We palletize goods for customers in their own warehouses, and we build the equipment we put there. At most sites one arm has to serve several pallet places, so I need a floor track, a seventh axis, that carries the arm from station to station, with its own switch cabinet. We'd build 60 a year. Working travel is at least 4.3 m at 1.2 m/s, reached within 0.6 s, and the carriage must come back to a station within 0.1 mm.

The arm is bought complete: 1,680 kg, 190 kg payload. Its foot takes eight M20 screws, four on 530 x 520 and four on 380 x 620, and two 20 mm pins 600 apart. Rate the carriage for 2,500 kg, with the centre of mass up to 600 mm off the arm's swivel axis and 1 m above its foot. The foot may sit at most 600 mm above the floor. The track has to fit 7 m by 1.7 m, moving parts included but not the arm or the cabinet, and weigh under 3 t without the arm. The closed cabinet gets 350 wide, 450 deep and 700 high. Supply is 400 V three-phase, 14 kW for track and arm together.

Sites are dusty and full of film scraps, so keep litter off the guides and make the cabinet IP54. Floors are concrete, at least 250 mm thick, and up to 15 mm out of level. The stop function must reach PL d and stop arm and track together. Our fitters install and repair these on site. We're a steel fabrication shop with a portal mill that takes a whole bed; steel comes in 6 m lengths, and our deburring tumbler takes nothing over 300 mm.

---

## What the brief asks of the structure

The carriage itself comes to about 620 kg, so the rails carry 3,120 kg, or 30.6 kN. Two poses matter.

- **Arm out sideways.** One rail takes 15.3 + 24.5 x 0.6 / 0.75 = 35 kN at a gauge of 750 mm.
- **Arm out along the track, while braking.** This loads the end blocks most, and is worked out under the guides.

For the drive, the motor's rotor adds the equivalent of 330 kg. Reaching 1.2 m/s in 0.6 s takes 3,450 kg x 2 m/s² = 6.9 kN.

## Choosing the layout

| Question | Chosen | Rejected, and why |
|---|---|---|
| Drive over 5 m | Rack and pinion | Ball screw: 63 mm with 40 mm lead must turn at 1,800 rpm for 1.2 m/s, but whips at about 560 rpm over 5.2 m, even with both ends clamped |
| Keeping litter off the guides | Fixed cover that the carriage bridges | Bellows: folded to a tenth, 4.3 m still takes 430 mm at each end |
| Cables to the carriage | Energy chain in a tray beside the bed | Chain under the cover: its bend is 460 + 64 = 524 mm high, and the cover's underside is at 462 |
| Feet | Eight pairs, 780 apart | Every second pair: beam sag grows eightfold |

The length follows from the steel. Travel of 4,300, a carriage of 840 over its strikers, two 120 buffers, two 20 end plates and 40 of margin at each end make 5,500 mm. The next stock length is 6 m, so the bed uses it all and gives 4,800 mm of travel.

## A bed that stays straight on a bad floor

Two 200 x 150 x 10 tubes carry the rails. With 35 kN midway between feet, one sags 35,000 x 780³ / (48 x 210,000 x 34.3 million) = 0.048 mm. Cross tubes join them. Pads for rails and racks are welded on, the bed is stress relieved, and all seats are then milled in one set-up.

Each foot has two M24 levelling screws and an M20 anchor bonded 170 mm deep. The screws can lift the bed 18 mm, and the connector panel under the tray leaves 12 mm for lowering it. Four swivel eyes, 2.3 t each, sit under the end covers; a diagonal pair could bear the track.

## Guides that pass round a cover

The cover is 800 wide and reaches 2.5 mm past the rails. Each saddle runs beneath its edge, 7 mm below it, and rises 6 mm outside it to the deck. The deck passes 5 mm above.

At 5 mm of thickness, 1,000 N at the cover's edge midway between supports, borne by a 200 mm strip, would give 234 MPa, which is its yield. Fitters will step there, so it is 8 mm thick: 234 x 5² / 8² = 91 MPa.

Each size 45 rail has three roller blocks. With the arm out along the track, the load's centre is 672 mm from the blocks' middle. That gives 24.5 x 0.672 = 16.5 kN m, or 16.8 kN on each of the four end blocks. Braking at 2.9 m/s² adds 8.9 kN and weight 5.1 kN: about 31 kN, or 32 with the arm slightly askew. The rack pulls 525 mm off the middle, which adds some 5 kN sideways. The dynamic rating is 92.7 kN. At a constant 37 kN that gives (92.7 / 37)^(10/3) x 100 = 2,100 km; the life in real cycles has to be worked out. A longer block spacing would lower these loads, but would cost travel.

The far rail lies against a milled shoulder; the near one is set parallel to it. Only the far saddle is pinned to the deck, so the pins don't force the two rails against each other.

The deck is 45 mm plate. Arm out sideways, its middle sees about 12.6 kN m, which gives 40 MPa over its 940 mm.

## Force, speed and play

A module 4 helical pinion with 20 teeth advances 266.67 mm a turn. Behind it are a 10:1 planetary gearbox and a 5 kW servo.

- **Speed:** 1,200 mm/s, to which the amplifier limits the carriage, needs 2,700 rpm of the motor's 3,000.
- **Peak force:** the gearbox's 400 N m / 0.04244 m = 9.4 kN, against 7.4 needed with 500 N of drag. The motor could give 480 N m there, so the amplifier limits it.
- **Play:** 0.04 mm in the mesh, plus 3 arcmin at 42.4 mm radius = 0.037 mm.

The gearbox plate slides in slots, and two jack screws set the mesh. A felt pinion greases the teeth.

The arm's axes come with it. By estimate, weight and payload ask 6,000 N m of its lower arm; the balancer leaves at most 2,100 of that to a drive rated at 4,400.

## Stopping at the ends

At the motor's 3,000 rpm, should the speed limit fail, the carriage brings 0.5 x 3,450 x 1.33² = 3.05 kJ. A motor that still pushes adds 9.4 kN x 84 mm = 0.79 kJ. Two buffers take 3.9 kJ in those 84 mm, barely more than this 3.84; if the amplifier's force limit fails too, the motor's 11.3 kN makes it 4.0. So stronger buffers must be chosen before release. At 84 mm the blocks still end 9 mm inside the rails.

Two switches on the carriage read a cam at each end. The first trips 290 mm before the buffers and brings the speed down to 250 mm/s; at 440 mm it would leave only 4.0 m for full speed. Without drag a stop from 1.2 m/s takes 0.5 x 3,450 x 1.2² / 9,400 = 0.264 m, which leaves 26 mm, or 22 ms, for delays, so test it with the rated load. The second trips past the working limit and stops the carriage. The switches are 268 mm apart, too close for the drive to stand between them, so both sit to its right.

## Cables, air and the cabinet

Seven lines have lanes of their own in the chain: track power, encoder, signals, earth, arm power, arm signal and air. The arm's lines plug in under the tray and never enter the cabinet.

The braking resistor hangs outside on the cabinet's back, 25 mm clear of it, because its heat would load the fan. At 1 kW it bears one full stop every 2.5 s. Film scraps may settle on it: test whether they burn there in the busiest cycle, and if so fit a larger one. Stop buttons and gates go through the arm controller's safety unit, whose two channels also work the track's safety relay.

## Pieces and how they are made

| Pieces | Material | Process and what it asks |
|---|---|---|
| Beams, cross members | S355 | Sawn tube, welded; closed tubes need vents |
| Rail pads, rack seats | S355 | Flat bar, milled after stress relief |
| Feet, end plates | S355 | Laser cut or sawn, welded |
| Deck | S355 | Flame cut 50 mm plate, faced to 45 |
| Saddles | S355 | Flat bar, milled, ground in pairs |
| Gearbox plate, hangers, jack bar | S355 | Cut, then milled or drilled |
| Cover, supports, tray, skirt, guard | S235 | Laser cut; folded where needed |
| Cabinet walls, door, tray lid | DC01 | Thin sheet, laser cut; walls and lid folded |
| Cabinet floor, roof, back | S235 | 5 mm plate, thick enough for threads |
| Rails, racks, gearbox, motor, chain, arm | – | Bought |

At 60 tracks a year, nothing here repays a press tool. Small flat pieces are tumbled; long flat ones get their edges broken on the mill.

## Building and repairing it on site

Level and anchor the bed. Fit the left rail lengths, slide the blocks on at the joint, then add the right lengths. Racks follow: set their joints with a gauge rack, then ream and dowel them. Next come saddles, cover, deck, drive, tray and chain, cabinet, and last the arm, lowered onto a round pin and then a diamond pin.

To change a block, take off the pinion guard and the drive, jack up the deck, take out its saddle and, with the covers off there, lift one rail length. The repair instructions have the arm taken off first, by crane, and the raised deck set on stands before anyone reaches under it.

## Check against the brief

| Target | Verdict |
|---|---|
| Travel 4.3 m | Met: 4.8 m |
| 1.2 m/s | Met over 4.3 m, with nothing to spare: 4,880 mm between the buffers less 2 x 290; the last 0.25 m toward each end is run at 0.25 m/s; the stop from the first switch to be tested with the rated load; if it needs longer cams, 4.3 m is missed and the drive must brake harder |
| Reached in 0.6 s | Met: about 0.47 s, allowing 500 N of drag; motor heating in real cycles to be tested |
| Return within 0.1 mm | To be tested; play is 0.08 mm |
| 2,500 kg on the carriage | To be tested with a proof load; in braking, a block sees about 37 of 92.7 kN; guide life still open |
| Arm's foot and pins | Met: M20 on 530 x 520 and 380 x 620, 20 mm pins 600 apart |
| Foot at most 600 mm high | Met: 534, or 552 with the screws run right out |
| 7 x 1.7 m | Met: 6.24 x 1.51 m, buffers squeezed |
| Under 3 t | To be weighed: by estimate about 2.8 t |
| Cabinet 350 x 450 x 700 | Met: 291 x 381 x 615 over lever, button and resistor |
| 400 V, 14 kW | Not shown: 5 at the track motor's shaft and 9 for the arm make 14 before the track's losses; at the end of a full start the track alone briefly needs 9.4 kN x 1.2 m/s = 11.3, or about 20 with the arm. Work out the cycle's mean, and ask the buyer whether the supply bears that peak; if not, stagger the starts |
| Litter off the guides | Met for litter that falls; film blown in through the open sides to be tested. The rack lies outside the cover |
| Floor 15 mm out, 250 mm thick | Met: the screws lift 18 mm; an anchor in a 24 mm hole needs 170 + 2 x 24 = 218 mm |
| IP54; PL d | IP54 to be tested; PL d to be calculated to ISO 13849-1, then validated, with the joint stop of arm and track by one safety unit |

The trade-offs I accept, save the first two, which stay open:

- **Open rack.** Only the pinions are guarded, so film can reach the teeth and they need regular cleaning. If the buyer can't keep that up, the guard needs brushes ahead of the pinions.
- **Buffer hit at the motor's top speed.** Each buffer ends with an estimated 65 kN, and the load's tipping then puts over 100 kN on an end block. Guides and the arm's screws must be inspected after one. Before release, check the blocks' static rating and the screws of blocks, rails and arm against it; if any falls short, hydraulic buffers let through the end plates are needed, which brake more evenly; longer ones would cost travel at full speed, which has none to spare.
- **Low deck.** It clears the cover by only 5 mm, so the fitted covers must be checked for bows.
- **Heavy covers.** At 8 mm the middle one weighs 117 kg and each end one 91, so all three need a hoist.
- **Chain overhang.** The bend stands 160 mm past the bed when the carriage is at its left limit.
- **Cabinet anchors.** They sit at the front, where the open door gives access. A forward pull of 100 N at 600 mm has only 15 mm of lever there, so each anchor sees about 2 kN if the cabinet's own weight is left out.
- **Hand work.** Folded sheets such as skirt and guard need their edges dressed by hand.
- **Floor cables.** Between cabinet and tray, people would trip over them, so a bought cable bridge comes with the track. It lies loose, isn't drawn, and may be at most 60 mm high, because the cabinet's door swings over it at 66.

Next, choose the stronger buffers, test the resistor with film on it, and do the sums and tests left open above; release waits for all of these.

design.py (build123d, millimetres) builds the pieces and their assembly, and ends with product, the parts list, where each made piece names the folder of its shop programs. Its other words: bodies: what moves as one, the first standing still; joins: how the copies of a body hold; joints: a tree, each at 0 in the pose drawn; stops: copies that meet at the end of a range; loops: pins that close a linkage; couples: gears, screws, belts and cables; cables: drawn only; order: each copy with the way it comes from, and how far; show: about six seconds of the product at work; stands: false if it is held, hung or bolted down; mounted: what a wall, door or bench holds; beside: lies by the product; carries: the load of its use; yearly: how many are made in a year; spec: the ratings, loads, sizes and flows of such a product; drives: what moves each axis; tools: tool points with their payload. Part 1 of 4:

FILE: design.py
"""Covered floor track (seventh axis) with rack drive, energy chain and switch cabinet, carrying a bought four-axis palletizing arm."""

import math
from collections import namedtuple
from itertools import pairwise

from build123d import *


CUT = Mode.SUBTRACT
UP, DOWN, LEFT, RIGHT, NEAR, FAR = (0, 0, 1), (0, 0, -1), (-1, 0, 0), (1, 0, 0), (0, -1, 0), (0, 1, 0)
SIDES = (-1, 1)
PITCH = {4: 0.7, 5: 0.8, 6: 1, 8: 1.25, 10: 1.5, 12: 1.75, 16: 2, 20: 2.5, 24: 3}
TAP_DRILL = {4: 3.3, 5: 4.2, 6: 5, 8: 6.8, 10: 8.5, 12: 10.2, 16: 14, 20: 17.5, 24: 21}
DEPTH, RUN_OUT = {5: 12, 6: 16, 8: 19, 10: 24, 12: 22, 16: 36}, 3.5  # of blind threads, and of the drilled hole beyond them
PRESS = {8: 7.98, 12: 11.97, 20: 19.96}  # reamed holes that grip their dowels
CLEAR = {4: 4.5, 5: 5.5, 6: 6.6, 8: 9, 10: 11, 12: 13.5, 16: 17.5, 20: 22}
CAP_HEAD = {4: (7, 3), 5: (8.5, 4), 6: (10, 5), 8: (13, 6), 10: (16, 8), 12: (18, 10), 16: (24, 14), 20: (30, 17)}  # across, key
COUNTERBORE = {8: (15, 9), 12: (20, 13), 16: (26, 17)}  # across, deep
HEXAGON = {5: (8, 3.5, 4.7), 6: (10, 4, 5.2), 8: (13, 5.3, 6.8), 10: (16, 6.4, 8.4), 12: (18, 7.5, 10.8), 16: (24, 10, 14.8), 20: (30, 12.5, 18), 24: (36, 15, 21.5)}  # across flats, head, nut
WASHER, LOCK_NUT_H, LUG = {8: (8.4, 16, 1.6), 12: (13, 24, 2.5), 20: (21, 37, 3)}, {6: 7, 10: 11.4}, (5.3, 10, 1)
SINK_D, SEAM = 11.2, 2  # countersink for ISO 10642 M5; gap between lengths
EDGE_BREAK, DECK_EDGE = 0.4, 1  # at 45 degrees, on the laser-cut edges that a hand meets and on the deck's flame-cut rim


def row(count, pitch):
    """Evenly spaced places about zero."""
    return [(k - (count - 1) / 2) * pitch for k in range(count)]


def grid(xs, ys):
    return [(x, y) for x in xs for y in ys]


def polar(radius, angle, centre=(0, 0)):
    return centre[0] + radius * math.cos(math.radians(angle)), centre[1] + radius * math.sin(math.radians(angle))


def ring_of(count, circle, first=0):
    return [polar(circle / 2, first + 360 * k / count) for k in range(count)]


# Bed
BED_L, GAUGE = 6000, 750
STATIONS = row(8, 780)
BEAM_W, BEAM_H, BEAM_WALL, BEAM_R, BEAM_Z = 150, 200, 10, 20, 140
END_W, END_T, END_Z, VENT_D = 1000, 20, 120, 20
END_NOTCH = (-478, 335)  # lets the skirt by while the buffers give
INNER, RAIL_Y = BED_L / 2 - END_T, GAUGE / 2
BEAM_TOP, BEAM_OUT = BEAM_Z + BEAM_H, RAIL_Y + BEAM_W / 2
CROSS_W, CROSS_H, CROSS_WALL, CROSS_R, CROSS_TOP = 150, 100, 6, 12, 300
CROSS_L, CROSS_VENT = GAUGE - BEAM_W, 8  # the vent lets the air out of the closed tube during welding and stress relief
RIB_T, RIB_ZS = 12, (220, 300)
LIFT_XS = row(2, 3120)  # two more cross members carry the lifting eyes, midway between cover supports
BOSS_D, BOSS_H, BOSSES = 50, 35, grid(LIFT_XS, row(2, 460))

# Feet: screws and anchor stand outside the cheeks, for a spanner, and outside the rack, for the drill
FOOT_W, FOOT_T, FOOT_Z, FOOT_SPAN, FOOT_Y = 195, 25, 85, (-205, 32), 545
FOOT_TOP, LEVEL_XS, LEVEL_L, ANCHOR_HOLE = FOOT_Z + FOOT_T, row(2, 120), 130, 26
ANCHOR_L, ANCHOR_DEPTH = 160, 170  # above the floor, and bonded in it
CHEEK_T, CHEEK_GAP, CHEEK_H, CHEEK_SPAN = 12, 150, 80, (-105, 50)
FLOOR_PAD, FLOOR_PAD_SPAN = (240, 20), (-120, 40)

# Guides: size 45 profile rail, flanged roller blocks with holes on 100 x 80
RAIL_W, RAIL_H, RAIL_PITCH, RAIL_HOLES, RAIL_SEAT = 45, 38, 105, 27, 21
RAIL_L, RAIL_CAP = 2855, (20.04, 4)
PAD_W, PAD_T, PAD_HOLES, SHOULDER = 70, 30, 18, 5  # a pad is three lengths, which are milled as one
PAD_PITCH = PAD_HOLES * RAIL_PITCH
RAIL_Z = BEAM_TOP + PAD_T
BLOCK_W, BLOCK_H, BLOCK_L, BLOCK_STEEL, BLOCK_BODY, BLOCK_LIFT, BLOCK_PORT = 120, 60, 154, 105, 43, 9.5, (66, 46)
BLOCK_HOLES, BLOCK_XS = grid(row(2, 80), row(2, 100)), row(3, 245)  # the blocks stay on the rails with the buffers fully squeezed
# A pair of buffers takes 3.9 kJ in 84. At the motor's top speed of 1330 the rated 2500 kg, the carriage's 620 and the rotor's 330 bring 3.05 kJ, and a runaway motor adds 0.79.
BUFFER_D, BUFFER_L, BUFFER_Z, BUFFER_FACE = 100, 120, 405, 6

# Cover
COVER_W, COVER_T, COVER_Z = 800, 8, 462
COVER_TOP, COVER_YS, COVER_EDGE = COVER_Z + COVER_T, row(2, 520), 14
SUPPORT_L, SUPPORT_T, SUPPORT_R, SUPPORT_W = 590, 5, 5, 70
SUPPORT_SCREWS = grid([-57], row(2, 400))
LEDGE_W, LEDGE_T = 40, 12
COVER_SEAM = STATIONS[5]
MIDDLE_ROWS = [s * x for s in SIDES for x in (STATIONS[4] + COVER_EDGE, COVER_SEAM - COVER_EDGE)]
END_ROWS = [x + COVER_EDGE - COVER_SEAM for x in STATIONS[5:]] + [INNER - LEDGE_W / 2 - COVER_SEAM]

# Carriage
CARRIAGE_X, DECK_L, DECK_T, DECK_SPAN = -2470, 940, 45, (-483, 730)
SADDLE_L, SADDLE_H, SADDLE_T, SADDLE_SPAN, SADDLE_STEP, SADDLE_LIP = 800, 45, 25, (-75, 75), 31, 6  # reaches round the cover's edge; the blocks lie against its lip
STRIKER_W, STRIKER_T, STRIKER_DROP, STRIKER_YS = 130, 20, 52, row(2, 104)
HEEL_L, HEEL_R = 20, 5  # the lip runs on across the saddle's ends, and backs each striker well below its screws
SADDLE_X, SADDLE_Z = CARRIAGE_X + (DECK_L - SADDLE_L) / 2, RAIL_Z + BLOCK_H
SADDLE_ROW = (SADDLE_STEP + SADDLE_SPAN[1]) / 2
SADDLE_SCREWS, SADDLE_DOWELS, DOWEL_SEAT = row(5, 160), row(2, 490), 27
DIAMOND_D, DIAMOND_H, DIAMOND_LAND, DIAMOND_SHANK, DIAMOND_HOLE = 20, 15, 5, (12, 12), 17  # locating pin DIN 6321 C, shut in between saddle and deck
DECK_Z = SADDLE_Z + SADDLE_H
DECK_TOP = DECK_Z + DECK_T
TRAVEL = (BUFFER_L - INNER - (SADDLE_X - SADDLE_L / 2 - STRIKER_T), INNER - BUFFER_L - (SADDLE_X + SADDLE_L / 2 + STRIKER_T))
STROKE, SPEED, END_SPEED = 4800, 1200, 250  # the soft limits are 0 and STROKE, each 40 short of the buffers
SKIRT_T, SKIRT_R, SKIRT_W, SKIRT_H, SKIRT_NOTCH = 3, 3, 46, 178, 6
SKIRT_Y, SKIRT_SCREWS = DECK_SPAN[0] - SKIRT_R - SKIRT_T, grid(row(5, 220), [31])
ZERO_PLATE, ZERO_TICK = (40, 30, 1.5), 26
ARM_X, SEAT_SIZE, SEAT_HOLE = -2328, (640, 680, 14), 300
ARM_SCREWS, ARM_PINS = grid(row(2, 530), row(2, 520)) + grid(row(2, 380), row(2, 620)), grid([0], row(2, 600))
ARM_PIN_L, ARM_PIN_SEAT = 70, 25  # a round pin places seat and arm, and a diamond pin clocks them
ARM_DIAMOND_D, ARM_DIAMOND_H, ARM_DIAMOND_LAND = 19.96, 35, 2.5  # takes up 0.16 in the holes' distance, and enters 10 after the round pin

# Drive: helical rack and pinion, module 4, 266.67 a turn
MODULE, TEETH, FELT_TEETH, FACE, BACKLASH, STAGE_BACKLASH = 4, 20, 18, 40, 0.02, 0.16  # rack and pinion each give 0.02; with the gearbox the axis has 0.08 of play
HELIX = math.degrees(math.acos(0.3 * math.pi))
TOOTH_PITCH = math.pi * MODULE / math.cos(math.radians(HELIX))
PINION_R, FELT_R = (TOOTH_PITCH * z / 2 / math.pi for z in (TEETH, FELT_TEETH))
RACK_L, RACK_GAP, RACK_W, RACK_Y, RACK_Z, RACK_ROW = 1040, 0.6, 39, 490, 302, 12  # 78 teeth a length; the gap lets a gauge rack set each joint
RACK_XS, RACK_SCREWS, RACK_DOWELS = [x - 100 for x in row(5, RACK_L)], row(8, 130), row(2, 970)
RACK_SEAT_W, RACK_SEAT_T = 65, 40
DRIVE_X, DRIVE_Y = -2530, RACK_Y + RACK_W - MODULE + PINION_R
FELT_Y, AXLE_D, AXLE_BODY, AXLE_STUD, AXLE_THREAD, AXLE_OUTLET = PINION_R + FELT_R, 12, 20, 39, 18, 17.5
HANGER_W, HANGER_H, HANGER_SPAN, HANGER_XS = 50, 90, (-87, 123), row(2, 290)
HANGER_TOP_YS, HANGER_FOOT_YS = (-57, 73), (-17, 53)
PLATE_W, PLATE_T, PLATE_SPAN, PLATE_SLOT, NOTCH_W = 340, 24, (-87, 108), 22, 200
JACK_T, JACK_XS, JACK_L = 20, row(2, 120), 50
JACK_FACE = HANGER_SPAN[1] + JACK_T
GUARD_W, GUARD_T, GUARD_R, GUARD_SPAN, GUARD_TONGUE, GUARD_SCREWS = 240, 3, 3, (-119, -28), (80, 0), grid(row(2, 48), [-12])
GUARD_FRONT, GUARD_GAP, GUARD_RELIEF, ELBOW_DROP, GROMMET_D = -92, 4, 3, 10, 10
GEARBOX_Z = DECK_Z - HANGER_H
GEARBOX_W, GEARBOX_D, PILOT_D, PILOT_L, GEARBOX_HOLES, GEARBOX_H = 140, 136, 130, 30, ring_of(4, 165, 45), 213  # size 140 flange
SHAFT_D, SHAFT_L, KEY, KEY_SEAT, KEY_TOP = 40, 82, (8, 12, 70), 15, 23.3  # DIN 6885 key 12 x 8
HUB_D, SHRINK = 62, 0.04  # the pinion's hub is shrunk on over the shaft's whole length, which alone holds 1400 N m
SHAFT_SHOULDER = GEARBOX_Z - PILOT_L - RACK_Z
SUN, PLANET, RING, STAGE = 12, 48, 108, (60, 100)  # module 1
PLANETS, HUB_SCREW = ring_of(3, SUN + PLANET), (24, 8, 168)
GAP_X = RACK_XS[0] - RACK_L / 2 - RACK_W / 2 * math.tan(math.radians(HELIX))
PINION_TURN = math.degrees((GAP_X - DRIVE_X) % TOOTH_PITCH / PINION_R)

Servo = namedtuple("Servo", "frame length shaft stub pilot circle hole")
TRACK_SERVO, ARM_SERVO, WRIST_SERVO = Servo(180, 290, 35, 79, 114.3, 200, 13.5), Servo(150, 350, 30, 60, 110, 165, 11), Servo(110, 270, 20, 40, 80, 120, 9)
MOTOR_Z = GEARBOX_Z + GEARBOX_H

# Switches and lubrication
# Both switches run onto the cam at each end. The first trips 290 before the buffers, and the rated load stops from SPEED in 264, without drag.
# The second trips past the soft limit, 22 or more before the buffers, and the load stops from END_SPEED in 12.
SWITCH_XS, SWITCH_Z, SWITCH_L, SWITCH_GAP, LEAD_XS, LEAD_Y = (100, 368), 360, 60, 4, (210, 328), 515
HOLDER_W, HOLDER_T, HOLDER_SPAN, HOLDER_XS, HOLDER_ROW, HOLDER_SLOT = 56, 4, (-18, 108), row(2, 26), 95, 19
CAM_L, CAM_T, CAM_H, CAM_Y, CAM_HOLES, CAM_CLEAR = 378, 15, 30, 424.5, row(2, 260), 18  # at a soft limit the cam ends CAM_CLEAR from the second switch's axis
CAM_XS = (SADDLE_X + SWITCH_XS[1] - CAM_CLEAR - CAM_L / 2, SADDLE_X + SWITCH_XS[0] + STROKE + CAM_CLEAR + CAM_L / 2)
SWITCH_Y = CAM_Y + CAM_T / 2 + SWITCH_GAP
PUMP, DISTRIBUTOR, JUNCTION = (-2290, 670), (-2290, 560), (-2110, 640)
UNIT_XS, UNIT_FOOT, PUMP_SIZE, TUBE_HOLE, TUBE_HOLE_D = row(2, 110), 6, (84, 70), (-2290, 466), 30
OUTLET_XS, OUTLET_Y, OUTLET_Z, GLAND_XS, GLAND_Y, GLAND_H = row(7, 11), 23, 24, row(3, 25), 52, 32
CROSSING_X, CLIP_YS, CLIP_REACH = SADDLE_X - SADDLE_L / 2 - 36, row(3, 300), 22  # the tubes to the near blocks cross under the deck
GROOVE_SPAN, GROOVE_DEPTH = (-34, 16), 5  # tubes and clips lie in a groove, and keep the deck's distance from the cover
DECK_EARTH_AT = (-2720, 680)

# Energy chain, tray and tow bracket
LINK_PITCH, LINK_W, LINK_H, LINK_CHEEK, LINK_SWING = 105, 200, 64, 8, (0, 30.5)  # the links stop when straight, so the upper run bears itself
LOWER_RUN, BEND_LINKS, LINKS = 29, 7, 36
LINK_TURN = 180 / BEND_LINKS
TRAY_W, TRAY_H, TRAY_T, TRAY_R, TRAY_Z, CHAIN_Y = 250, 113, 3, 3, 172, 790
TRAY_NEAR_H = 90  # this wall passes under the pinion guard
TRAY_JOINTS, TRAY_YS, TRAY_SLOT = (-2940, -540, 1860, 2970), row(2, 120), (410, 100, 160)
LID_SPAN, LID_W, LID_H, LID_FOOT, LID_T, LID_R = (320, 2885), 176, 55, 28, 2, 3
LID_SCREWS = grid([x + 1600 for x in row(4, 800)], row(2, 208))
BRACKET_XS, BRACKET_T, BRACKET_R, BRACKET_W, BRACKET_SPAN = [x + 140 for x in STATIONS], 6, 8, 45, (125, 260)
CHAIN_START, FIXED_L, MOVING_L, END_FOOT, END_YS = (101, TRAY_Z + TRAY_T + LINK_H / 2), 215, 95, 5, row(2, 110)
FIXED_XS, MOVING_XS = (140, 195), (50, 80)
LINK_ANGLES = [180 - LINK_TURN * min(max(k + 1 - LOWER_RUN, 0), BEND_LINKS) for k in range(LINKS)]
LINK_PINS = [CHAIN_START]
for heading in LINK_ANGLES:
    LINK_PINS.append(polar(LINK_PITCH, heading, LINK_PINS[-1]))
TOW_X, TOW_W, TOW_T, TOW_R, TOW_SPAN, TOW_RISER = -2860, 110, 6, 8, (-104, 211), 684
TOW_H, TOW_REACH = LINK_PINS[-1][1] - LINK_H / 2 - END_FOOT - DECK_TOP, LINK_PINS[-1][0] + MOVING_L - TOW_X
TOW_SCREWS = grid(row(2, 60), (-87, -50))
TOW_TAPS = grid([LINK_PINS[-1][0] + x - TOW_X for x in MOVING_XS], [CHAIN_Y - TOW_RISER + y for y in END_YS])
LANES = {"air": (-65, 12), "arm signal": (-42, 14), "arm power": (-12, 22), "track power": (20, 14), "earth": (34, 6), "track encoder": (45, 9), "signals": (65, 8)}  # place in the chain, diameter
DIVIDER_T, DIVIDER_YS = 2, [(a + d / 2 + b - e / 2) / 2 for (a, d), (b, e) in pairwise(LANES.values())]  # each cable has a lane of its own in the chain
BED_EARTH, BRACKET_EARTH_Z = (55, 6), -31
# The arm's power, signals and air plug in under the tray, and don't enter the cabinet
FEED_SPAN, FEED_T, FEED_FACE, FEED_Z, FEED_BACK, FEED_SCREWS = (-190, 75), 4, 110, -117, 66, grid((-150, 20), TRAY_YS)
FEED_SOCKETS = {"arm power": (5, 120, 43), "arm signal": (-105, 43, 73), "air": (-160, 26, 26)}  # middle, wide, high: sizes 24 B and 10 B, and a hose coupling

# Cabinet, IP54
CABINET_X, CABINET_Y, CABINET_W, CABINET_D, CABINET_H, CABINET_Z = 88, 1272, 205, 240, 555, 60
CAP_T, SKIN_T, SKIN_R, SKIN_LIP, DOOR_T = 5, 2, 2, 22, 3
GASKET, GASKET_W, GASKET_T, GASKET_FREE = (192, 532), 10, 3, 4.5
WALL_H, WALL_D = CABINET_H - 2 * CAP_T, CABINET_D - DOOR_T - GASKET_T - CAP_T
BUTTON_D, BUTTON_XS, BUTTON_Z = 22.5, row(3, 46), 190  # IEC 60947-5-1 holes
HINGE_ZS, HINGE_H, LEAF_T, LEAF_L, LEAF_ROW, LEAF_ZS, DOOR_SWING = row(2, 360), 40, 3, 42, 33, row(2, 22), 120
LATCH_SPOTS, LATCH_REACH = grid([-58], row(2, 300)), 35  # two latches keep the flat door's corners on the gasket
LOUVRE_Z, LOUVRES, LOUVRE = 35, row(5, 12), (100, 6)
FILTER, FILTER_WINDOW, FILTER_HOLES = (116, 90, 13), (104, 60), [(-50, -38), (50, 38)]
ISOLATOR_AT, BEZEL_T, KEYWAY = (-40, 110), 10, (3.2, 12.85)
FOOT_BAR_SPAN, FOOT_BAR_W, FOOT_BAR_XS, STAY_Y, STAY_L, STAY_DEPTH = (-90, 110), 20, row(2, 175), -75, 80, 80
DIN_X, DIN_ZS, DIN_L, DIN_XS, DIN_H, END_STOP_W = -44, (195, 65, -65), 72, row(2, 40), 90, 6
DIN_UNITS = {"Breaker": (0, -44, 54, 70), "Contactor": (1, -51, 45, 85), "Safety relay": (2, -62.5, 22.5, 110), "Power supply": (2, -30, 32, 100)}  # rail, middle, wide, deep
AMPLIFIER_AT, AMPLIFIER, AMPLIFIER_ZS = (42, -35), (74, 250, 170), row(2, 270)  # free: 85 above it, 110 below, 13 to each side
RESISTOR_AT, RESISTOR, RESISTOR_ZS, RESISTOR_GLAND = (15, -15), (120, 320, 80), row(2, 340), (55, -215)  # outside, on the back
RESISTOR_FOOT = 25  # air passes between the resistor and the wall that carries the amplifier
BULKHEAD_AT, BULKHEAD, BULKHEAD_ZS, BULKHEAD_WINDOW = (-26, -222), (104, 60, 12), row(2, 80), (94, 52)
SOCKETS = {"mains": (-22, 0, 40), "safety": (34, 17, 12), "fieldbus": (34, -17, 12)}  # place and thread of each round plug
FAN_Z, FAN, FAN_HOLES, FAN_WINDOW = 209, (80, 25), grid(row(2, 71.5), row(2, 71.5)), (70, 60, 20)  # in the right wall, away from the hot air over the resistor
ENTRY_AT, ENTRY, ENTRY_YS, ENTRY_WINDOW = (42, -18), (78, 72, 10), row(2, 92), (68, 62)
RISERS = {"track power": 120, "track encoder": 120, "signals": 120, "earth": 145, "bed earth": 160}  # where each cable leaves, forward of the back
EARTH_BAR_AT, EARTH_BAR, EARTH_BAR_XS, DOOR_STUD_AT = (-44, -152), (44, 14, 15), row(2, 58), (34, -145)

# Arm. Points are (x, z) over the middle of its foot; angles run from the rear (+x) upward.
ARM_Z, SWIVEL = DECK_TOP + SEAT_SIZE[2], -3
SHOULDER_AT, LOWER_L, LOWER_ANGLE, UPPER_L, UPPER_ANGLE, CRANK_L, CRANK_ANGLE = (-215, 915), 1250, 98.5, 1150, 32, 420, 42
LEVEL_LEVER, WRIST_LEVER, FLANGE_AT = (225, 135), (-345, 265), (-185, -385)
LEVEL_Y, ROD_Y, LINK_Y, BALANCER_Y = -408.5, -125, 88, -90
ELBOW_AT = polar(LOWER_L, LOWER_ANGLE, SHOULDER_AT)
WRIST_AT = polar(-UPPER_L, UPPER_ANGLE, ELBOW_AT)
CRANK_PIN_AT, TAIL_AT = (polar(CRANK_L, CRANK_ANGLE, p) for p in (SHOULDER_AT, ELBOW_AT))
LEVEL_FOOT, LEVEL_HEAD, ROD_FOOT, ROD_HEAD = ((p[0] + v[0], p[1] + v[1]) for p, v in (
    (SHOULDER_AT, LEVEL_LEVER), (ELBOW_AT, LEVEL_LEVER), (ELBOW_AT, WRIST_LEVER), (WRIST_AT, WRIST_LEVER)))
# The balancer pulls with 21 to 23 kN. Its dead centre is at 76 degrees, so it works against gravity at both ends of the lower arm's range.
TRUNNION_AT, LUG_R, LUG_ANGLE, PISTON_L, PISTON_D, PISTON_ROD = (370, 825), 200, -85, 450, 80, 40
LOWER_RANGE, LEAST_SPREAD = (45, 180), 25
LUG_AT = polar(LUG_R, LOWER_ANGLE + LUG_ANGLE, SHOULDER_AT)
BALANCER_ANGLE = math.degrees(math.atan2(LUG_AT[1] - TRUNNION_AT[1], LUG_AT[0] - TRUNNION_AT[0]))
BASE_T, BASE_H, NECK_Z, FLOOR_Z, HUB_Y, HOUSING_Y, SWIVEL_MOTOR_X = 40, 137, 186, 315, 215, 385, -125
PLUG_XS, PLUG_Y, PLUG_Z = {"air": -384, "arm signal": -354, "arm power": -317}, 185, 132
FLANGE_T, WRIST_FLOOR = 28, -175
HARNESS_W, HARNESS_H, CHEEK_HOLE, HUB_WAY, LOWER_HOLE, UPPER_HOLES, DRESS_Y = 96, 325, (-275, 725), 30, (945, 0), ((-180, 80), (-800, -15)), 178  # the cables' way
HARNESS_WALL, LOWER_WALL = 6, 16
EYE_ROOM, NEST_Y, TAIL_W = 126, 42, 106  # the rear link's eyes have room in the lower arm's far corner and beside the upper arm's tail
HOSE_BAR_AT = (-UPPER_L / 2, 10)  # clears the upper arm where that hangs lowest
Reducer = namedtuple("Reducer", "outside length bore")
SWIVEL_REDUCER, ARM_REDUCER, WRIST_REDUCER = Reducer(410, 116, 90), Reducer(325, 120, 42), Reducer(170, 80, 32)
ELBOW_BEARING, LINK_BEARING, ROD_BEARING = (70, 110, 25), (50, 80, 20), (30, 55, 17)  # taper rollers 32014, 32010, 32006
# Sections along each link: x, from y, to y, from z, to z, corner radius
LOWER_ROWS = [(60, -205, 108, -135, 140, 30), (260, -195, 108, -95, 132, 36), (460, -160, 108, -75, 124, 40), (660, -138, 112, -70, 118, 40),
              (860, -138, 120, -72, 110, 36), (1050, -148, 138, -78, 98, 28), (1250, -148, 148, -78, 78, 22)]
UPPER_ROWS = [(-1060, -150, 150, -72, 48, 20), (-900, -98, 98, -90, 42, 24), (-720, -84, 84, -68, 62, 26), (-520, -84, 84, -36, 94, 26), (-320, -86, 86, -6, 130, 26),
              (-120, -86, 86, 8, 162, 26), (80, -86, 86, 16, 182, 26), (260, -76, 76, 36, 176, 26), (410, -46, 46, 40, 118, 20)]
LINK_ROWS = [(25, 60, 116, -54, 36, 14), (225, 60, 116, -118, -14, 18), (425, 60, 116, -160, -46, 18), (625, 60, 116, -184, -66, 18),
             (825, 60, 116, -192, -72, 18), (1025, 60, 116, -152, -44, 18), (1225, 60, 116, -56, 32, 14)]
TRIANGLE_ROWS = [(40, -216, -166, 45, 125, 14), (130, -290, -204, 35, 130, 16), (225, -378, -306, 100, 170, 14)]

# Features

def slab(x, y, z, mode=Mode.ADD):
    """A block between the given limits."""
    with Locations((sum(x) / 2, sum(y) / 2, sum(z) / 2)):
        Box(abs(x[1] - x[0]), abs(y[1] - y[0]), abs(z[1] - z[0]), mode=mode)


def about(size, middle=0):
    return middle - size / 2, middle + size / 2


def rounds(axis, spots, d, span, mode=Mode.ADD):
    """Cylinders along an axis; spots give the two other coordinates."""
    k = "XYZ".index(axis)
    with Locations(*[(*spot[:k], sum(span) / 2, *spot[k:]) for spot in spots]):
        Cylinder(d / 2, abs(span[1] - span[0]), rotation=((0, 90, 0), (90, 0, 0), (0, 0, 0))[k], mode=mode)


def outline(corners):
    """A face through (u, v) or (u, v, corner radius)."""
    face = Face(Wire.make_polygon([c[:2] for c in corners]))
    for c in corners:
        if len(c) > 2:
            face = face.fillet_2d(c[2], [face.vertices().sort_by_distance((*c[:2], 0))[0]])
    return face


def prism(axis, corners, span, edge=0, mode=Mode.ADD):
    """An outline extruded along an axis, its end edges rounded by edge."""
    plane, way = {"X": (Plane.YZ, Vector(RIGHT)), "Y": (Plane.XZ, Vector(FAR)), "Z": (Plane.XY, Vector(UP))}[axis]
    solid = Solid.extrude(Pos(way * span[0]) * (plane * outline(corners)), way * (span[1] - span[0]))
    if edge:
        ends = solid.faces().sort_by(Axis((0, 0, 0), way))
        solid = solid.fillet(edge, ends[0].edges() + ends[-1].edges())
    add(solid, mode=mode)


def oblong(x, y, radius):
    return [(x[0], y[0], radius), (x[1], y[0], radius), (x[1], y[1], radius), (x[0], y[1], radius)]


def spun(profile):
    """The solid that (radius, z) corners sweep about Z."""
    return Solid.revolve(Plane.XZ * outline(profile), 360, Axis.Z)


def turned(profile, at=Location(), mode=Mode.ADD):
    add(at * spun(profile), mode=mode)


def facing(origin, way, x_dir=None):
    """A place whose Z points the given way."""
    return Plane(origin, x_dir or (FAR if way[0] else RIGHT), way).location


def drill_point(d, deep):
    """The profile of a drilled hole that ends in the drill's cone."""
    return [(0, 0), (d / 2, 0), (d / 2, -deep), (0, -deep - d / 2 / math.tan(math.radians(59)))]


def blind(points, way, d):
    """Blind holes, tapped M d, into a face that looks the given way."""
    hole = spun([(0, 0), (d / 2, 0), (d / 2, -DEPTH[d]), (TAP_DRILL[d] / 2, -DEPTH[d]), *drill_point(TAP_DRILL[d], DEPTH[d] + RUN_OUT)[2:]])
    add([facing(point, way) * hole for point in points], mode=CUT)


def counterbored(spots, d, top, seat=None):
    """Holes for cap screws down through a piece that stands on z = 0."""
    rounds("Z", spots, CLEAR[d], (0, top), CUT)
    rounds("Z", spots, COUNTERBORE[d][0], (seat or top - COUNTERBORE[d][1], top), CUT)


def slots(plane, spots, length, width, deep, turn=0):
    with BuildSketch(plane) as sketch:
        with Locations(*spots):
            SlotOverall(length, width, rotation=turn)
    extrude(sketch.sketch, deep, both=True, mode=CUT)


def folded(axis, corners, thickness, radius, span):
    """Sheet with square bends: corners trace one face, and the metal lies to their left."""
    ways = [(Vector(b) - Vector(a)).normalized() for a, b in zip(corners, corners[1:])]
    lefts = [Vector(-w.Y, w.X) * thickness for w in ways]
    inside = [u.cross(v).Z < 0 for u, v in zip(ways, ways[1:])]
    one = [corners[0], *[(*c, radius if i else radius + thickness) for c, i in zip(corners[1:], inside)], corners[-1]]
    shifts = [lefts[0], *[u + v for u, v in zip(lefts, lefts[1:])], lefts[-1]]
    other = [(c[0] + s.X, c[1] + s.Y, *[2 * radius + thickness - r for r in c[2:]]) for c, s in zip(one, shifts)]
    prism(axis, one + other[::-1], span)


def break_rim(sheet, thickness, edge):
    """Chamfers the cut rim of a folded piece on both its faces; with an edge of 0 it stays as the laser leaves it."""
    skins = sheet.faces().filter_by(lambda face: 2 * face.area > thickness * face.outer_wire().length)
    borders = [border for face in skins for border in face.outer_wire().edges()]
    if edge:
        chamfer([border for border in borders if sum(map(border.is_same, borders)) == 1], edge)


def tube(plane, size, wall, radius, length):
    with BuildSketch(plane) as section:
        RectangleRounded(*size, radius)
        RectangleRounded(size[0] - 2 * wall, size[1] - 2 * wall, radius - wall, mode=CUT)
    extrude(section.sketch, length / 2, both=True)


def lofted(rows, wall=0, mode=Mode.ADD):
    """A link's body along X through its sections; with wall, the room inside it."""
    wires = [(Plane.YZ.offset(x) * outline(oblong((y0 + wall, y1 - wall), (z0 + wall, z1 - wall), r - wall / 2))).outer_wire() for x, y0, y1, z0, z1, r in rows]
    add(Solid.make_loft(wires), mode=mode)


def gear(module, teeth, span, helix=0, backlash=STAGE_BACKLASH, tip=1, root=1.25, fillet=0):
    """An involute wheel with 20 degree flanks and a tooth on +X at its lower face; fillet: the degrees of root that the hob leaves rounded."""
    slant = math.cos(math.radians(helix))
    pitch, pressure = module * teeth / 2 / slant, math.atan(math.tan(math.radians(20)) / slant)
    base, outer, inner = pitch * math.cos(pressure), pitch + tip * module, pitch - root * module
    start = max(base, inner)
    involute = lambda a: math.tan(a) - a
    half = lambda r: math.degrees(math.pi / 2 / teeth - backlash / 2 / pitch + involute(pressure) - involute(math.acos(base / r)))
    radii, edges = [start + (outer - start) * (k / 5) ** 1.5 for k in range(6)], []
    for k in range(teeth):
        middle, step = 360 * k / teeth, 360 / teeth
        for s in SIDES:
            edges.append(Edge.make_spline([Vector(polar(r, middle + s * half(r))) for r in radii]))
            if inner < start:
                foot = [polar(inner + (start - inner) * up, middle + s * (half(start) + fillet * out)) for up, out in ((1, 0), (0.4, 0.25), (0.12, 0.6), (0, 1))]
                edges.append(Edge.make_spline([Vector(point) for point in foot]) if fillet else Edge.make_line(foot[0], foot[-1]))
        edges.append(Edge.make_three_point_arc(*[polar(outer, middle + s * half(outer)) for s in (-1, 0, 1)]))
        edges.append(Edge.make_three_point_arc(*[polar(inner, middle + a) for a in (half(start) + fillet, step / 2, step - half(start) - fillet)]))
    face, high = Pos(0, 0, span[0]) * Face(Wire.combine(edges)[0]), span[1] - span[0]
    if not helix:
        return Solid.extrude(face, (0, 0, high))
    return Solid.extrude_linear_with_rotation(face, (0, 0, span[0]), (0, 0, high), math.degrees(high * math.tan(math.radians(helix)) / pitch))


def hexagon(flats, span, mode=Mode.ADD):
    prism("Z", ring_of(6, flats / math.cos(math.radians(30))), span, mode=mode)


# Bed

BEAM_TAPS = [(x + u, CAM_Y - RAIL_Y) for x in CAM_XS for u in CAM_HOLES]  # for the cams; in the near beam they lie under the cover


def make_side_beam():
    with BuildPart() as beam:
        tube(Plane.YZ, (BEAM_W, BEAM_H), BEAM_WALL, BEAM_R, 2 * INNER)
        rounds("Z", BEAM_TAPS, 6, (BEAM_H / 2 - BEAM_WALL, BEAM_H / 2), CUT)
    return beam.part


def make_cross_member():
    with BuildPart() as member:
        tube(Plane.XZ, (CROSS_W, CROSS_H), CROSS_WALL, CROSS_R, CROSS_L)
        rounds("Z", SUPPORT_SCREWS, 6, (CROSS_H / 2 - CROSS_WALL, CROSS_H / 2), CUT)
        rounds("Z", [(0, 0)], CROSS_VENT, (-CROSS_H / 2, CROSS_WALL - CROSS_H / 2), CUT)
    return member.part


PAD_TAPS = [(x, 0, PAD_T) for x in row(PAD_HOLES, RAIL_PITCH)]


def make_rail_pad():
    """Has no shoulder, so that the near rail can be set parallel to the master rail."""
    with BuildPart() as pad:
        slab(about(PAD_PITCH - SEAM), about(PAD_W), (0, PAD_T))
        blind(PAD_TAPS, UP, 12)
    return pad.part


def make_master_pad():
    with BuildPart() as pad:
        add(make_rail_pad())
        slab(about(PAD_PITCH - SEAM), (RAIL_W / 2, PAD_W / 2), (PAD_T, PAD_T + SHOULDER))  # a size 45 rail is clamped against it while its screws are tightened
    return pad.part


def make_rack_seat():
    """Its origin lies under the rack's back."""
    back = BEAM_OUT - RACK_Y
    with BuildPart() as seat:
        slab(about(RACK_L - SEAM), (back, back + RACK_SEAT_W), (-RACK_SEAT_T, SHOULDER))
        slab(about(RACK_L), (0, RACK_SEAT_W), (0, SHOULDER), CUT)
        blind([(x, RACK_ROW, 0) for x in RACK_SCREWS], UP, 8)
        rounds("Z", grid(RACK_DOWELS, [RACK_ROW]), PRESS[8], (-RACK_SEAT_T, 0), CUT)  # drilled and reamed through the rack, once its joints are set
    return seat.part


END_BUFFERS, END_VENTS = (grid(row(2, GAUGE), [z - END_Z]) for z in (BUFFER_Z, BEAM_Z + BEAM_H / 2))


def make_end_plate():
    w, top, step = END_W / 2, COVER_TOP - END_Z, END_NOTCH[1] - END_Z
    with BuildPart() as plate:
        prism("Z", [(-w, 0, 5), (w, 0, 5), (w, top, 5), (END_NOTCH[0], top, 5), (END_NOTCH[0], step, 5), (-w, step, 5)], (0, END_T))
        rounds("Z", END_VENTS, VENT_D, (0, END_T), CUT)  # vent the welded beams
        rounds("Z", END_BUFFERS, CLEAR[12], (0, END_T), CUT)
    return plate.part


def make_end_rib():
    reach = END_W / 2 - BEAM_OUT - 5
    with BuildPart() as rib:
        prism("Z", [(0, 10), (10, 0), (80, 0), (80, 10), (10, reach), (0, reach)], about(RIB_T))
    return rib.part


def make_cover_ledge():
    with BuildPart() as ledge:
        slab(about(LEDGE_W), about(SUPPORT_L), (-LEDGE_T, 0))
        rounds("Z", grid([0], COVER_YS), 5, (-LEDGE_T, 0), CUT)
    return ledge.part


def make_eye_boss():
    with BuildPart() as boss:
        turned([(10, 0), (BOSS_D / 2, 0), (BOSS_D / 2, BOSS_H - 1), (BOSS_D / 2 - 1, BOSS_H), (10, BOSS_H)])
    return boss.part


def make_foot_plate():
    with BuildPart() as plate:
        prism("Z", oblong(about(FOOT_W), FOOT_SPAN, 10), (0, FOOT_T))
        rounds("Z", [(0, 0)], ANCHOR_HOLE, (0, FOOT_T), CUT)
        rounds("Z", grid(LEVEL_XS, [0]), 24, (0, FOOT_T), CUT)
    return plate.part


def make_foot_cheek():
    """A gusset with a step, in which the beam sits."""
    step, (inner, outer) = BEAM_Z - FOOT_TOP, CHEEK_SPAN
    with BuildPart() as cheek:
        prism("Z", [(inner, 0), (outer, 0), (outer, 12), (14, CHEEK_H), (0, CHEEK_H), (0, step, 6), (inner, step)], about(CHEEK_T))
    return cheek.part


def make_foot_web():
    with BuildPart() as web:
        slab(about(CHEEK_GAP), (0, BEAM_Z - FOOT_TOP), about(CHEEK_T))
    return web.part


def make_floor_pad():
    with BuildPart() as pad:
        prism("Z", oblong(about(FLOOR_PAD[0]), FLOOR_PAD_SPAN, 5), (0, FLOOR_PAD[1]))
        rounds("Z", [(0, 0)], ANCHOR_HOLE, (0, FLOOR_PAD[1]), CUT)  # lets the 24 masonry drill through
    return pad.part


def make_zero_plate():
    with BuildPart() as plate:
        slab(about(ZERO_PLATE[0]), about(ZERO_PLATE[1]), (0, ZERO_PLATE[2]))
        slab(about(0.2), about(ZERO_TICK), (ZERO_PLATE[2] - 0.3, ZERO_PLATE[2]), CUT)
    return plate.part


def make_cam():
    with BuildPart() as cam:
        slab(about(CAM_L), about(CAM_T), (0, CAM_H))
        rounds("Z", grid(CAM_HOLES, [0]), CLEAR[6], (0, CAM_H), CUT)
    return cam.part


# Cover

SUPPORT_SECTION = [(-CROSS_W / 2, 0), (SUPPORT_T - SUPPORT_W / 2, 0), (SUPPORT_T - SUPPORT_W / 2, COVER_Z - CROSS_TOP - SUPPORT_T), (SUPPORT_W / 2, COVER_Z - CROSS_TOP - SUPPORT_T)]
SUPPORT_TAPS = grid(row(2, 2 * COVER_EDGE), COVER_YS)


def make_cover_support():
    with BuildPart() as support:
        folded("Y", SUPPORT_SECTION, SUPPORT_T, SUPPORT_R, about(SUPPORT_L))
        rounds("Z", SUPPORT_SCREWS, CLEAR[6], (0, SUPPORT_T), CUT)
        rounds("Z", SUPPORT_TAPS, 5, (SUPPORT_SECTION[-1][1], COVER_Z - CROSS_TOP), CUT)
    return support.part


def cover(span, rows):
    with BuildPart() as panel:
        prism("Z", oblong((span[0] + SEAM / 2, span[1] - SEAM / 2), about(COVER_W), 2), (0, COVER_T))
        with Locations(*[(x, y, COVER_T) for x, y in grid(rows, COVER_YS)]):
            CounterSinkHole(CLEAR[5] / 2, SINK_D / 2, counter_sink_angle=90)
    return panel.part


def make_middle_cover():
    return cover((-COVER_SEAM, COVER_SEAM), MIDDLE_ROWS)


def make_end_cover():
    return cover((0, INNER - COVER_SEAM), END_ROWS)


# Carriage

SADDLE_BLOCKS = [(x + u, v) for x in BLOCK_XS for u, v in BLOCK_HOLES]
SADDLE_SEAT = SADDLE_T - COUNTERBORE[12][1]
SADDLE_ENDS = {s: [(s * SADDLE_L / 2, y, SADDLE_T / 2) for y in STRIKER_YS] for s in SIDES}
SADDLE_SIDE = [(x + u, SADDLE_SPAN[1], SWITCH_Z + HOLDER_ROW - SADDLE_Z) for x in SWITCH_XS for u in HOLDER_XS]


def make_saddle():
    with BuildPart() as saddle:
        slab(about(SADDLE_L), SADDLE_SPAN, (-SADDLE_LIP, SADDLE_H))
        slab(about(SADDLE_L), (SADDLE_SPAN[0], SADDLE_STEP), (SADDLE_T, SADDLE_H), CUT)
        prism("Z", oblong(about(SADDLE_L - 2 * HEEL_L), (-BLOCK_W / 2, BLOCK_W), HEEL_R), (-SADDLE_LIP, 0), mode=CUT)
        counterbored(SADDLE_BLOCKS, 12, SADDLE_H, SADDLE_SEAT)
        rounds("Z", grid(SADDLE_SCREWS, [SADDLE_ROW]), 16, (0, SADDLE_H), CUT)
        rounds("Z", grid(SADDLE_DOWELS, [SADDLE_ROW]), PRESS[12], (0, SADDLE_H), CUT)
        for s in SIDES:
            blind(SADDLE_ENDS[s], (s, 0, 0), 12)
        blind(SADDLE_SIDE, FAR, 6)
    return saddle.part


def make_striker():
    """Straddles the rail and meets the buffer's steel face on both sides of its middle."""
    w, gap, notch = STRIKER_W / 2, RAIL_W / 2 + 3, RAIL_Z + RAIL_H + 3 - SADDLE_Z
    with BuildPart() as striker:
        prism("Z", [(-w, SADDLE_T, 3), (-w, -STRIKER_DROP, 3), (-gap, -STRIKER_DROP), (-gap, notch, 3), (gap, notch, 3), (gap, -STRIKER_DROP), (w, -STRIKER_DROP, 3), (w, SADDLE_T, 3)], (0, STRIKER_T))
        rounds("Z", grid(STRIKER_YS, [SADDLE_T / 2]), CLEAR[12], (0, STRIKER_T), CUT)
    return striker.part


def on_deck(centre, spots):
    """Spots about a centre, in the deck's coordinates."""
    return [(centre[0] + x - CARRIAGE_X, centre[1] + y) for x, y in spots]


DECK_SCREWS = on_deck((SADDLE_X, 0), grid(SADDLE_SCREWS, row(2, GAUGE + 2 * SADDLE_ROW)))
DECK_DOWEL, DECK_DIAMOND = on_deck((SADDLE_X, RAIL_Y), grid(SADDLE_DOWELS, [SADDLE_ROW]))  # only the master saddle is pinned; the near one finds its place in the screws' clearance
DECK_HANGERS = on_deck((DRIVE_X, DRIVE_Y), grid(HANGER_XS, HANGER_TOP_YS))
DECK_ARM, DECK_PINS = on_deck((ARM_X, 0), ARM_SCREWS), on_deck((ARM_X, 0), ARM_PINS)
DECK_TOW, DECK_SKIRT = on_deck((TOW_X, TOW_RISER), TOW_SCREWS), on_deck((CARRIAGE_X, SKIRT_Y), SKIRT_SCREWS)
DECK_UNITS = [spot for unit in (PUMP, DISTRIBUTOR, JUNCTION) for spot in on_deck(unit, grid(UNIT_XS, [0]))]
DECK_LEADS, DECK_TUBES = on_deck((SADDLE_X, LEAD_Y), grid(LEAD_XS, [0])), on_deck(TUBE_HOLE, [(0, 0)])
DECK_CLIPS, DECK_EARTH = on_deck((CROSSING_X - CLIP_REACH, 0), grid([0], CLIP_YS)), on_deck(DECK_EARTH_AT, [(0, 0)])
DECK_GROOVE = [CROSSING_X - CARRIAGE_X + x for x in GROOVE_SPAN]
DECK_CLAMPS, CLAMP_RECESS = on_deck((ARM_X, 0), grid(row(2, 400), row(2, 400))), (16, 5)  # sunk screws hold deck and arm seat while they are faced
SEAT_CLAMPS = {UP: grid(row(2, 400), row(2, 400)), DOWN: grid(row(2, 400), row(2, 340))}


def clamp_holes(spots, thick, way):
    rounds("Z", spots, CLEAR[5], (0, thick), CUT)
    add([facing((*spot, thick * (way == UP)), way) * spun(drill_point(*CLAMP_RECESS)) for spot in spots], mode=CUT)


def deck_corners():
    (left, right), (near, far), (a, b) = about(DECK_L), DECK_SPAN, about(NOTCH_W, DRIVE_X - CARRIAGE_X)
    notch = round(DRIVE_Y) - NOTCH_W / 2 + 20
    return [(left, near, 5), (right, near, 5), (right, far, 20), (b, far, 10), (b, notch, 25), (a, notch, 25), (a, far, 10), (left, far, 20)]


def make_deck():
    with BuildPart() as deck:
        prism("Z", deck_corners(), (0, DECK_T))
        chamfer(deck.edges().filter_by(Plane.XY), DECK_EDGE)
        slab(DECK_GROOVE, DECK_SPAN, (0, GROOVE_DEPTH), CUT)
        counterbored(DECK_SCREWS, 16, DECK_T)
        counterbored(DECK_HANGERS, 12, DECK_T)
        rounds("Z", [DECK_DOWEL, *DECK_LEADS], 12, (0, DECK_T), CUT)
        turned(drill_point(DIAMOND_D, DIAMOND_HOLE), facing((*DECK_DIAMOND, 0), DOWN), CUT)
        rounds("Z", DECK_ARM, 20, (0, DECK_T), CUT)
        rounds("Z", DECK_PINS, PRESS[20], (0, DECK_T), CUT)
        rounds("Z", DECK_TUBES, TUBE_HOLE_D, (0, DECK_T), CUT)
        for way in (DOWN, UP):
            clamp_holes(DECK_CLAMPS, DECK_T, way)
        blind([(*spot, DECK_T) for spot in DECK_TOW], UP, 10)
        blind([(*spot, DECK_T) for spot in DECK_SKIRT + DECK_UNITS], UP, 6)
        blind([(*spot, DECK_T) for spot in DECK_EARTH], UP, 5)
        blind([(*spot, GROOVE_DEPTH) for spot in DECK_CLIPS], DOWN, 5)
    return deck.part


def make_arm_seat():
    with BuildPart() as seat:
        prism("Z", oblong(about(SEAT_SIZE[0]), about(SEAT_SIZE[1]), 15), (0, SEAT_SIZE[2]))
        rounds("Z", [(0, 0)], SEAT_HOLE, (0, SEAT_SIZE[2]), CUT)
        rounds("Z", ARM_SCREWS, CLEAR[20], (0, SEAT_SIZE[2]), CUT)
        rounds("Z", ARM_PINS, 20, (0, SEAT_SIZE[2]), CUT)
        for way, spots in SEAT_CLAMPS.items():
            clamp_holes(spots, SEAT_SIZE[2], way)
    return seat.part


SKIRT_SECTION = [(SKIRT_W, SKIRT_T), (0, SKIRT_T), (0, SKIRT_T - SKIRT_H)]


def make_skirt(edge=EDGE_BREAK):
    hem = SKIRT_SECTION[-1][1]
    with BuildPart() as skirt:
        folded("X", SKIRT_SECTION, SKIRT_T, SKIRT_R, about(DECK_L))
        rounds("Z", SKIRT_SCREWS, CLEAR[6], (0, SKIRT_T), CUT)
        prism("Y", [(-SKIRT_NOTCH, hem), (SKIRT_NOTCH, hem), (0, hem + SKIRT_NOTCH)], (0, SKIRT_T), mode=CUT)  # zero mark
        break_rim(skirt, SKIRT_T, edge)
    return skirt.part


def make_switch_holder():
    with BuildPart() as holder:
        prism("Z", oblong(about(HOLDER_W), HOLDER_SPAN, 5), (0, HOLDER_T))
        rounds("Z", [(0, 0)], 18.5, (0, HOLDER_T), CUT)  # for an M18 switch, whose two nuts set its gap
        slots(Plane.XY, grid(HOLDER_XS, [HOLDER_ROW]), HOLDER_SLOT, CLEAR[6], HOLDER_T)
    return holder.part


TOW_SECTION = [(TOW_SPAN[0], 0), (TOW_T, 0), (TOW_T, TOW_H - TOW_T), (TOW_SPAN[1], TOW_H - TOW_T)]
TOW_WING = 26


def make_tow_bracket(edge=EDGE_BREAK):
    with BuildPart() as bracket:
        folded("X", TOW_SECTION, TOW_T, TOW_R, about(TOW_W))
        slab((0, TOW_REACH), (TOW_WING, TOW_SPAN[1]), (TOW_H - TOW_T, TOW_H))
        rounds("Z", TOW_SCREWS, CLEAR[10], (0, TOW_T), CUT)
        rounds("Z", TOW_TAPS, 6, (TOW_H - TOW_T, TOW_H), CUT)
        break_rim(bracket, TOW_T, edge)
    return bracket.part


# Drive

def make_rack():
    """Its ends follow the helix, a little short of the middle of a gap. Its dowel holes come drilled 7.7, and are drawn as reamed with the seat."""
    lean, slope = math.tan(math.radians(HELIX)), math.tan(math.radians(20)) / math.cos(math.radians(HELIX))
    line, half = RACK_W - MODULE, TOOTH_PITCH / 4 + BACKLASH / 2
    gap = [(s * (half + h * slope) - lean * RACK_W / 2, line + h, *radius) for s, h, *radius in ((-1, -1.25 * MODULE, 1), (1, -1.25 * MODULE, 1), (1, MODULE), (-1, MODULE))]
    with BuildPart() as rack:
        prism("Y", [(s * (RACK_L - RACK_GAP) / 2 + lean * (z - RACK_W / 2), z) for s, z in ((-1, 0), (1, 0), (1, RACK_W), (-1, RACK_W))], (0, RACK_W))
        with Locations(*grid(row(round(RACK_L / TOOTH_PITCH) + 1, TOOTH_PITCH), [0])):
            add(Solid.extrude(outline(gap), (lean * RACK_W, 0, RACK_W)), mode=CUT)
        counterbored(grid(RACK_SCREWS, [RACK_ROW]), 8, RACK_W)
        rounds("Z", grid(RACK_DOWELS, [RACK_ROW]), 8, (0, RACK_W), CUT)
    return rack.part


def make_pinion():
    r, low, high = (SHAFT_D - SHRINK) / 2, SHAFT_SHOULDER - SHAFT_L + 1, SHAFT_SHOULDER
    with BuildPart() as pinion:
        add(gear(MODULE, TEETH, (0, FACE), HELIX, BACKLASH, fillet=2.2))
        rounds("Z", [(0, 0)], HUB_D, (low, high))
        turned([(0, low), (r + 1, low), (r, low + 1), (r, high - 1), (r + 1, high), (0, high)], mode=CUT)
        slab((0, KEY_TOP), about(KEY[1]), (low, high), CUT)
    return pinion.part


PLATE_SLOTS = grid(HANGER_XS, HANGER_FOOT_YS)


def make_gearbox_plate():
    with BuildPart() as plate:
        prism("Z", oblong(about(PLATE_W), PLATE_SPAN, 5), (-PLATE_T, 0))
        r = PILOT_D / 2
        turned([(0, 0), (r + 1, 0), (r, -1), (r, -PLATE_T), (0, -PLATE_T)], mode=CUT)  # pilot 130 H7
        rounds("Z", GEARBOX_HOLES + [(0, FELT_Y)], CLEAR[10], (-PLATE_T, 0), CUT)
        slots(Plane.XY, PLATE_SLOTS, PLATE_SLOT, CLEAR[12], PLATE_T, 90)
    return plate.part


HANGER_TAPS = {UP: [(0, y, HANGER_H) for y in HANGER_TOP_YS], DOWN: [(0, y, 0) for y in HANGER_FOOT_YS], FAR: [(0, HANGER_SPAN[1], HANGER_H / 2)]}


def make_hanger():
    with BuildPart() as hanger:
        slab(about(HANGER_W), HANGER_SPAN, (0, HANGER_H))
        for way, points in HANGER_TAPS.items():
            blind(points, way, 12)
    return hanger.part


JACK_HOLES, JACK_TAPS = grid(HANGER_XS, [HANGER_H / 2]), grid(JACK_XS, [-PLATE_T / 2])


def make_jack_bar():
    with BuildPart() as bar:
        prism("Z", oblong(about(PLATE_W), (-PLATE_T - 1, HANGER_H - 5), 5), (0, JACK_T))
        rounds("Z", JACK_HOLES, CLEAR[12], (0, JACK_T), CUT)
        rounds("Z", JACK_TAPS, 12, (0, JACK_T), CUT)
        rounds("Z", GUARD_SCREWS, 6, (0, JACK_T), CUT)
    return bar.part

GUARD_SECTION = [(s * GUARD_W / 2, GUARD_SPAN[k]) for s, k in ((-1, 1), (-1, 0), (1, 0), (1, 1))]
GROMMET_AT = (FELT_Y, RACK_Z - ELBOW_DROP - GEARBOX_Z)
GUARD_BACK = [(0, GUARD_SPAN[0]), *[(JACK_FACE + GUARD_T, z) for z in GUARD_SPAN]]


def make_pinion_guard(edge=EDGE_BREAK):
    """A pan round both pinions, notched for the rack and its seat; it is open only toward the beam, under the deck, and draws off toward the tray."""
    back, inset = (JACK_FACE, JACK_FACE + GUARD_T), GUARD_R + GUARD_RELIEF
    tips, seat = (y + GUARD_GAP - round(DRIVE_Y) for y in (RACK_Y + RACK_W, BEAM_OUT + RACK_SEAT_W))
    under, above = about(RACK_W + 2 * GUARD_GAP, RACK_Z + RACK_W / 2 - GEARBOX_Z)
    with BuildPart() as guard:
        folded("Y", GUARD_SECTION, GUARD_T, GUARD_R, (GUARD_FRONT, JACK_FACE - inset))
        folded("X", GUARD_BACK, GUARD_T, GUARD_R, about(GUARD_W - 2 * (GUARD_T + inset)))
        prism("X", [(GUARD_FRONT, GUARD_SPAN[0]), (seat, GUARD_SPAN[0]), (seat, under), (tips, under), (tips, above), (GUARD_FRONT, above)], about(GUARD_W), mode=CUT)
        slab(about(GUARD_TONGUE[0]), back, (GUARD_SPAN[1], GUARD_TONGUE[1]))
        rounds("Y", GUARD_SCREWS, CLEAR[6], back, CUT)
        rounds("X", [GROMMET_AT], GROMMET_D, (0, GUARD_W), CUT)  # for the felt pinion's grease tube
        break_rim(guard, GUARD_T, edge)
    return guard.part


AXLE_JOURNAL, AXLE_SHOULDER = FACE + 1, GEARBOX_Z - PLATE_T - RACK_Z + 0.5
AXLE_PROFILE = [(AXLE_D / 2 - 0.5, 0), (AXLE_D / 2, 0.5), (AXLE_D / 2, AXLE_JOURNAL), (AXLE_BODY / 2, AXLE_JOURNAL), (AXLE_BODY / 2, AXLE_SHOULDER),
                (5, AXLE_SHOULDER), (5, AXLE_SHOULDER + AXLE_STUD - 1), (4, AXLE_SHOULDER + AXLE_STUD)]


def make_felt_axle():
    """Grease enters at its lower end and leaves by the cross hole, inside the felt."""
    with BuildPart() as axle:
        turned([(0, 0), *AXLE_PROFILE, (0, AXLE_PROFILE[-1][1])])
        blind([(0, 0, 0)], DOWN, 6)
        rounds("X", [(0, AXLE_OUTLET)], 2, about(AXLE_D), CUT)
    return axle.part


# Tray

TRAY_SECTION = [(-TRAY_W / 2, TRAY_NEAR_H), (-TRAY_W / 2, 0), (TRAY_W / 2, 0), (TRAY_W / 2, TRAY_H)]
TRAY_LENGTHS = [end - start - SEAM for start, end in zip(TRAY_JOINTS, TRAY_JOINTS[1:])]
BRACKET_ROW = BRACKET_W - 16
TRAY_SCREWS = grid([x + BRACKET_ROW for x in BRACKET_XS], TRAY_YS)
TRAY_BOLTS = grid([CHAIN_START[0] + x for x in FIXED_XS], END_YS) + LID_SCREWS  # for the chain's fixed end and the lid
FEED_WINDOW = oblong(about(TRAY_SLOT[1], TRAY_SLOT[0] - TRAY_JOINTS[1]), about(TRAY_SLOT[2]), 10)


def on_tray(k, spots):
    """The spots that fall on the k-th length, in its coordinates."""
    start, end = TRAY_JOINTS[k:k + 2]
    return [(x - start, y) for x, y in spots if start < x < end]


def tray(k, edge, feed=False):
    with BuildPart() as length:
        folded("X", TRAY_SECTION, TRAY_T, TRAY_R, (0, TRAY_LENGTHS[k]))
        rounds("Z", on_tray(k, TRAY_SCREWS + TRAY_BOLTS + FEED_SCREWS), CLEAR[6], (0, TRAY_T), CUT)
        if feed:
            prism("Z", FEED_WINDOW, (0, TRAY_T), mode=CUT)  # the cables leave downward
        break_rim(length, TRAY_T, edge)
    return length.part


def make_left_tray(edge=EDGE_BREAK):
    return tray(0, edge)


def make_feed_tray(edge=EDGE_BREAK):
    return tray(1, edge, feed=True)


def make_end_tray(edge=EDGE_BREAK):
    return tray(2, edge)


LID_HALF = [(LID_W / 2 - LID_T, LID_H - LID_T), (LID_W / 2 - LID_T, 0), (LID_W / 2 + LID_FOOT, 0)]
LID_SECTION = [(-y, z) for y, z in LID_HALF[::-1]] + LID_HALF


def make_tray_lid(edge=EDGE_BREAK):
    """Covers the tray beyond the chain's fixed end, and the cables where they leave it."""
    with BuildPart() as lid:
        folded("X", LID_SECTION, LID_T, LID_R, LID_SPAN)
        rounds("Z", LID_SCREWS, CLEAR[6], (0, LID_T), CUT)
        break_rim(lid, LID_T, edge)
    return lid.part


BRACKET_ROOT, BRACKET_LOW, BRACKET_HIGH = BEAM_OUT - CHAIN_Y, BRACKET_SPAN[0] - TRAY_Z, BRACKET_SPAN[1] - TRAY_Z
BRACKET_SECTION = [(BRACKET_W, 0), (0, 0), (0, BRACKET_LOW)]
BRACKET_WEB = [(-TRAY_W / 2, BRACKET_LOW), (-TRAY_W / 2, -15), (-TRAY_W / 2 - 10, -15), (BRACKET_ROOT + 20, BRACKET_HIGH), (BRACKET_ROOT, BRACKET_HIGH), (BRACKET_ROOT, BEAM_Z + BEAM_R - TRAY_Z), (BRACKET_ROOT + 40, BRACKET_LOW)]


def make_tray_bracket(edge=EDGE_BREAK):
    with BuildPart() as bracket:
        folded("Y", BRACKET_SECTION, BRACKET_T, BRACKET_R, about(TRAY_W))
        prism("X", BRACKET_WEB, (0, BRACKET_T))
        rounds("Z", grid([BRACKET_ROW], TRAY_YS), 6, (-BRACKET_T, 0), CUT)
        rounds("X", [(BED_EARTH[0], BRACKET_EARTH_Z)], 5, (0, BRACKET_T), CUT)
        break_rim(bracket, BRACKET_T, edge)
    return bracket.part


# Cabinet

WALL_SECTION = [(SKIN_LIP, WALL_D / 2), (0, WALL_D / 2), (0, -WALL_D / 2), (SKIN_LIP, -WALL_D / 2)]
HINGE_TAPS = [z + v for z in HINGE_ZS for v in LEAF_ZS]
WALL_TAPS = grid([LEAF_ROW - LEAF_T - DOOR_T - GASKET_T - WALL_D / 2], HINGE_TAPS) + [(y, -FAN_Z - z) for y, z in FILTER_HOLES]


def cabinet_wall():
    with BuildPart() as wall:
        folded("Z", WALL_SECTION, SKIN_T, SKIN_R, about(WALL_H))
    return wall.part
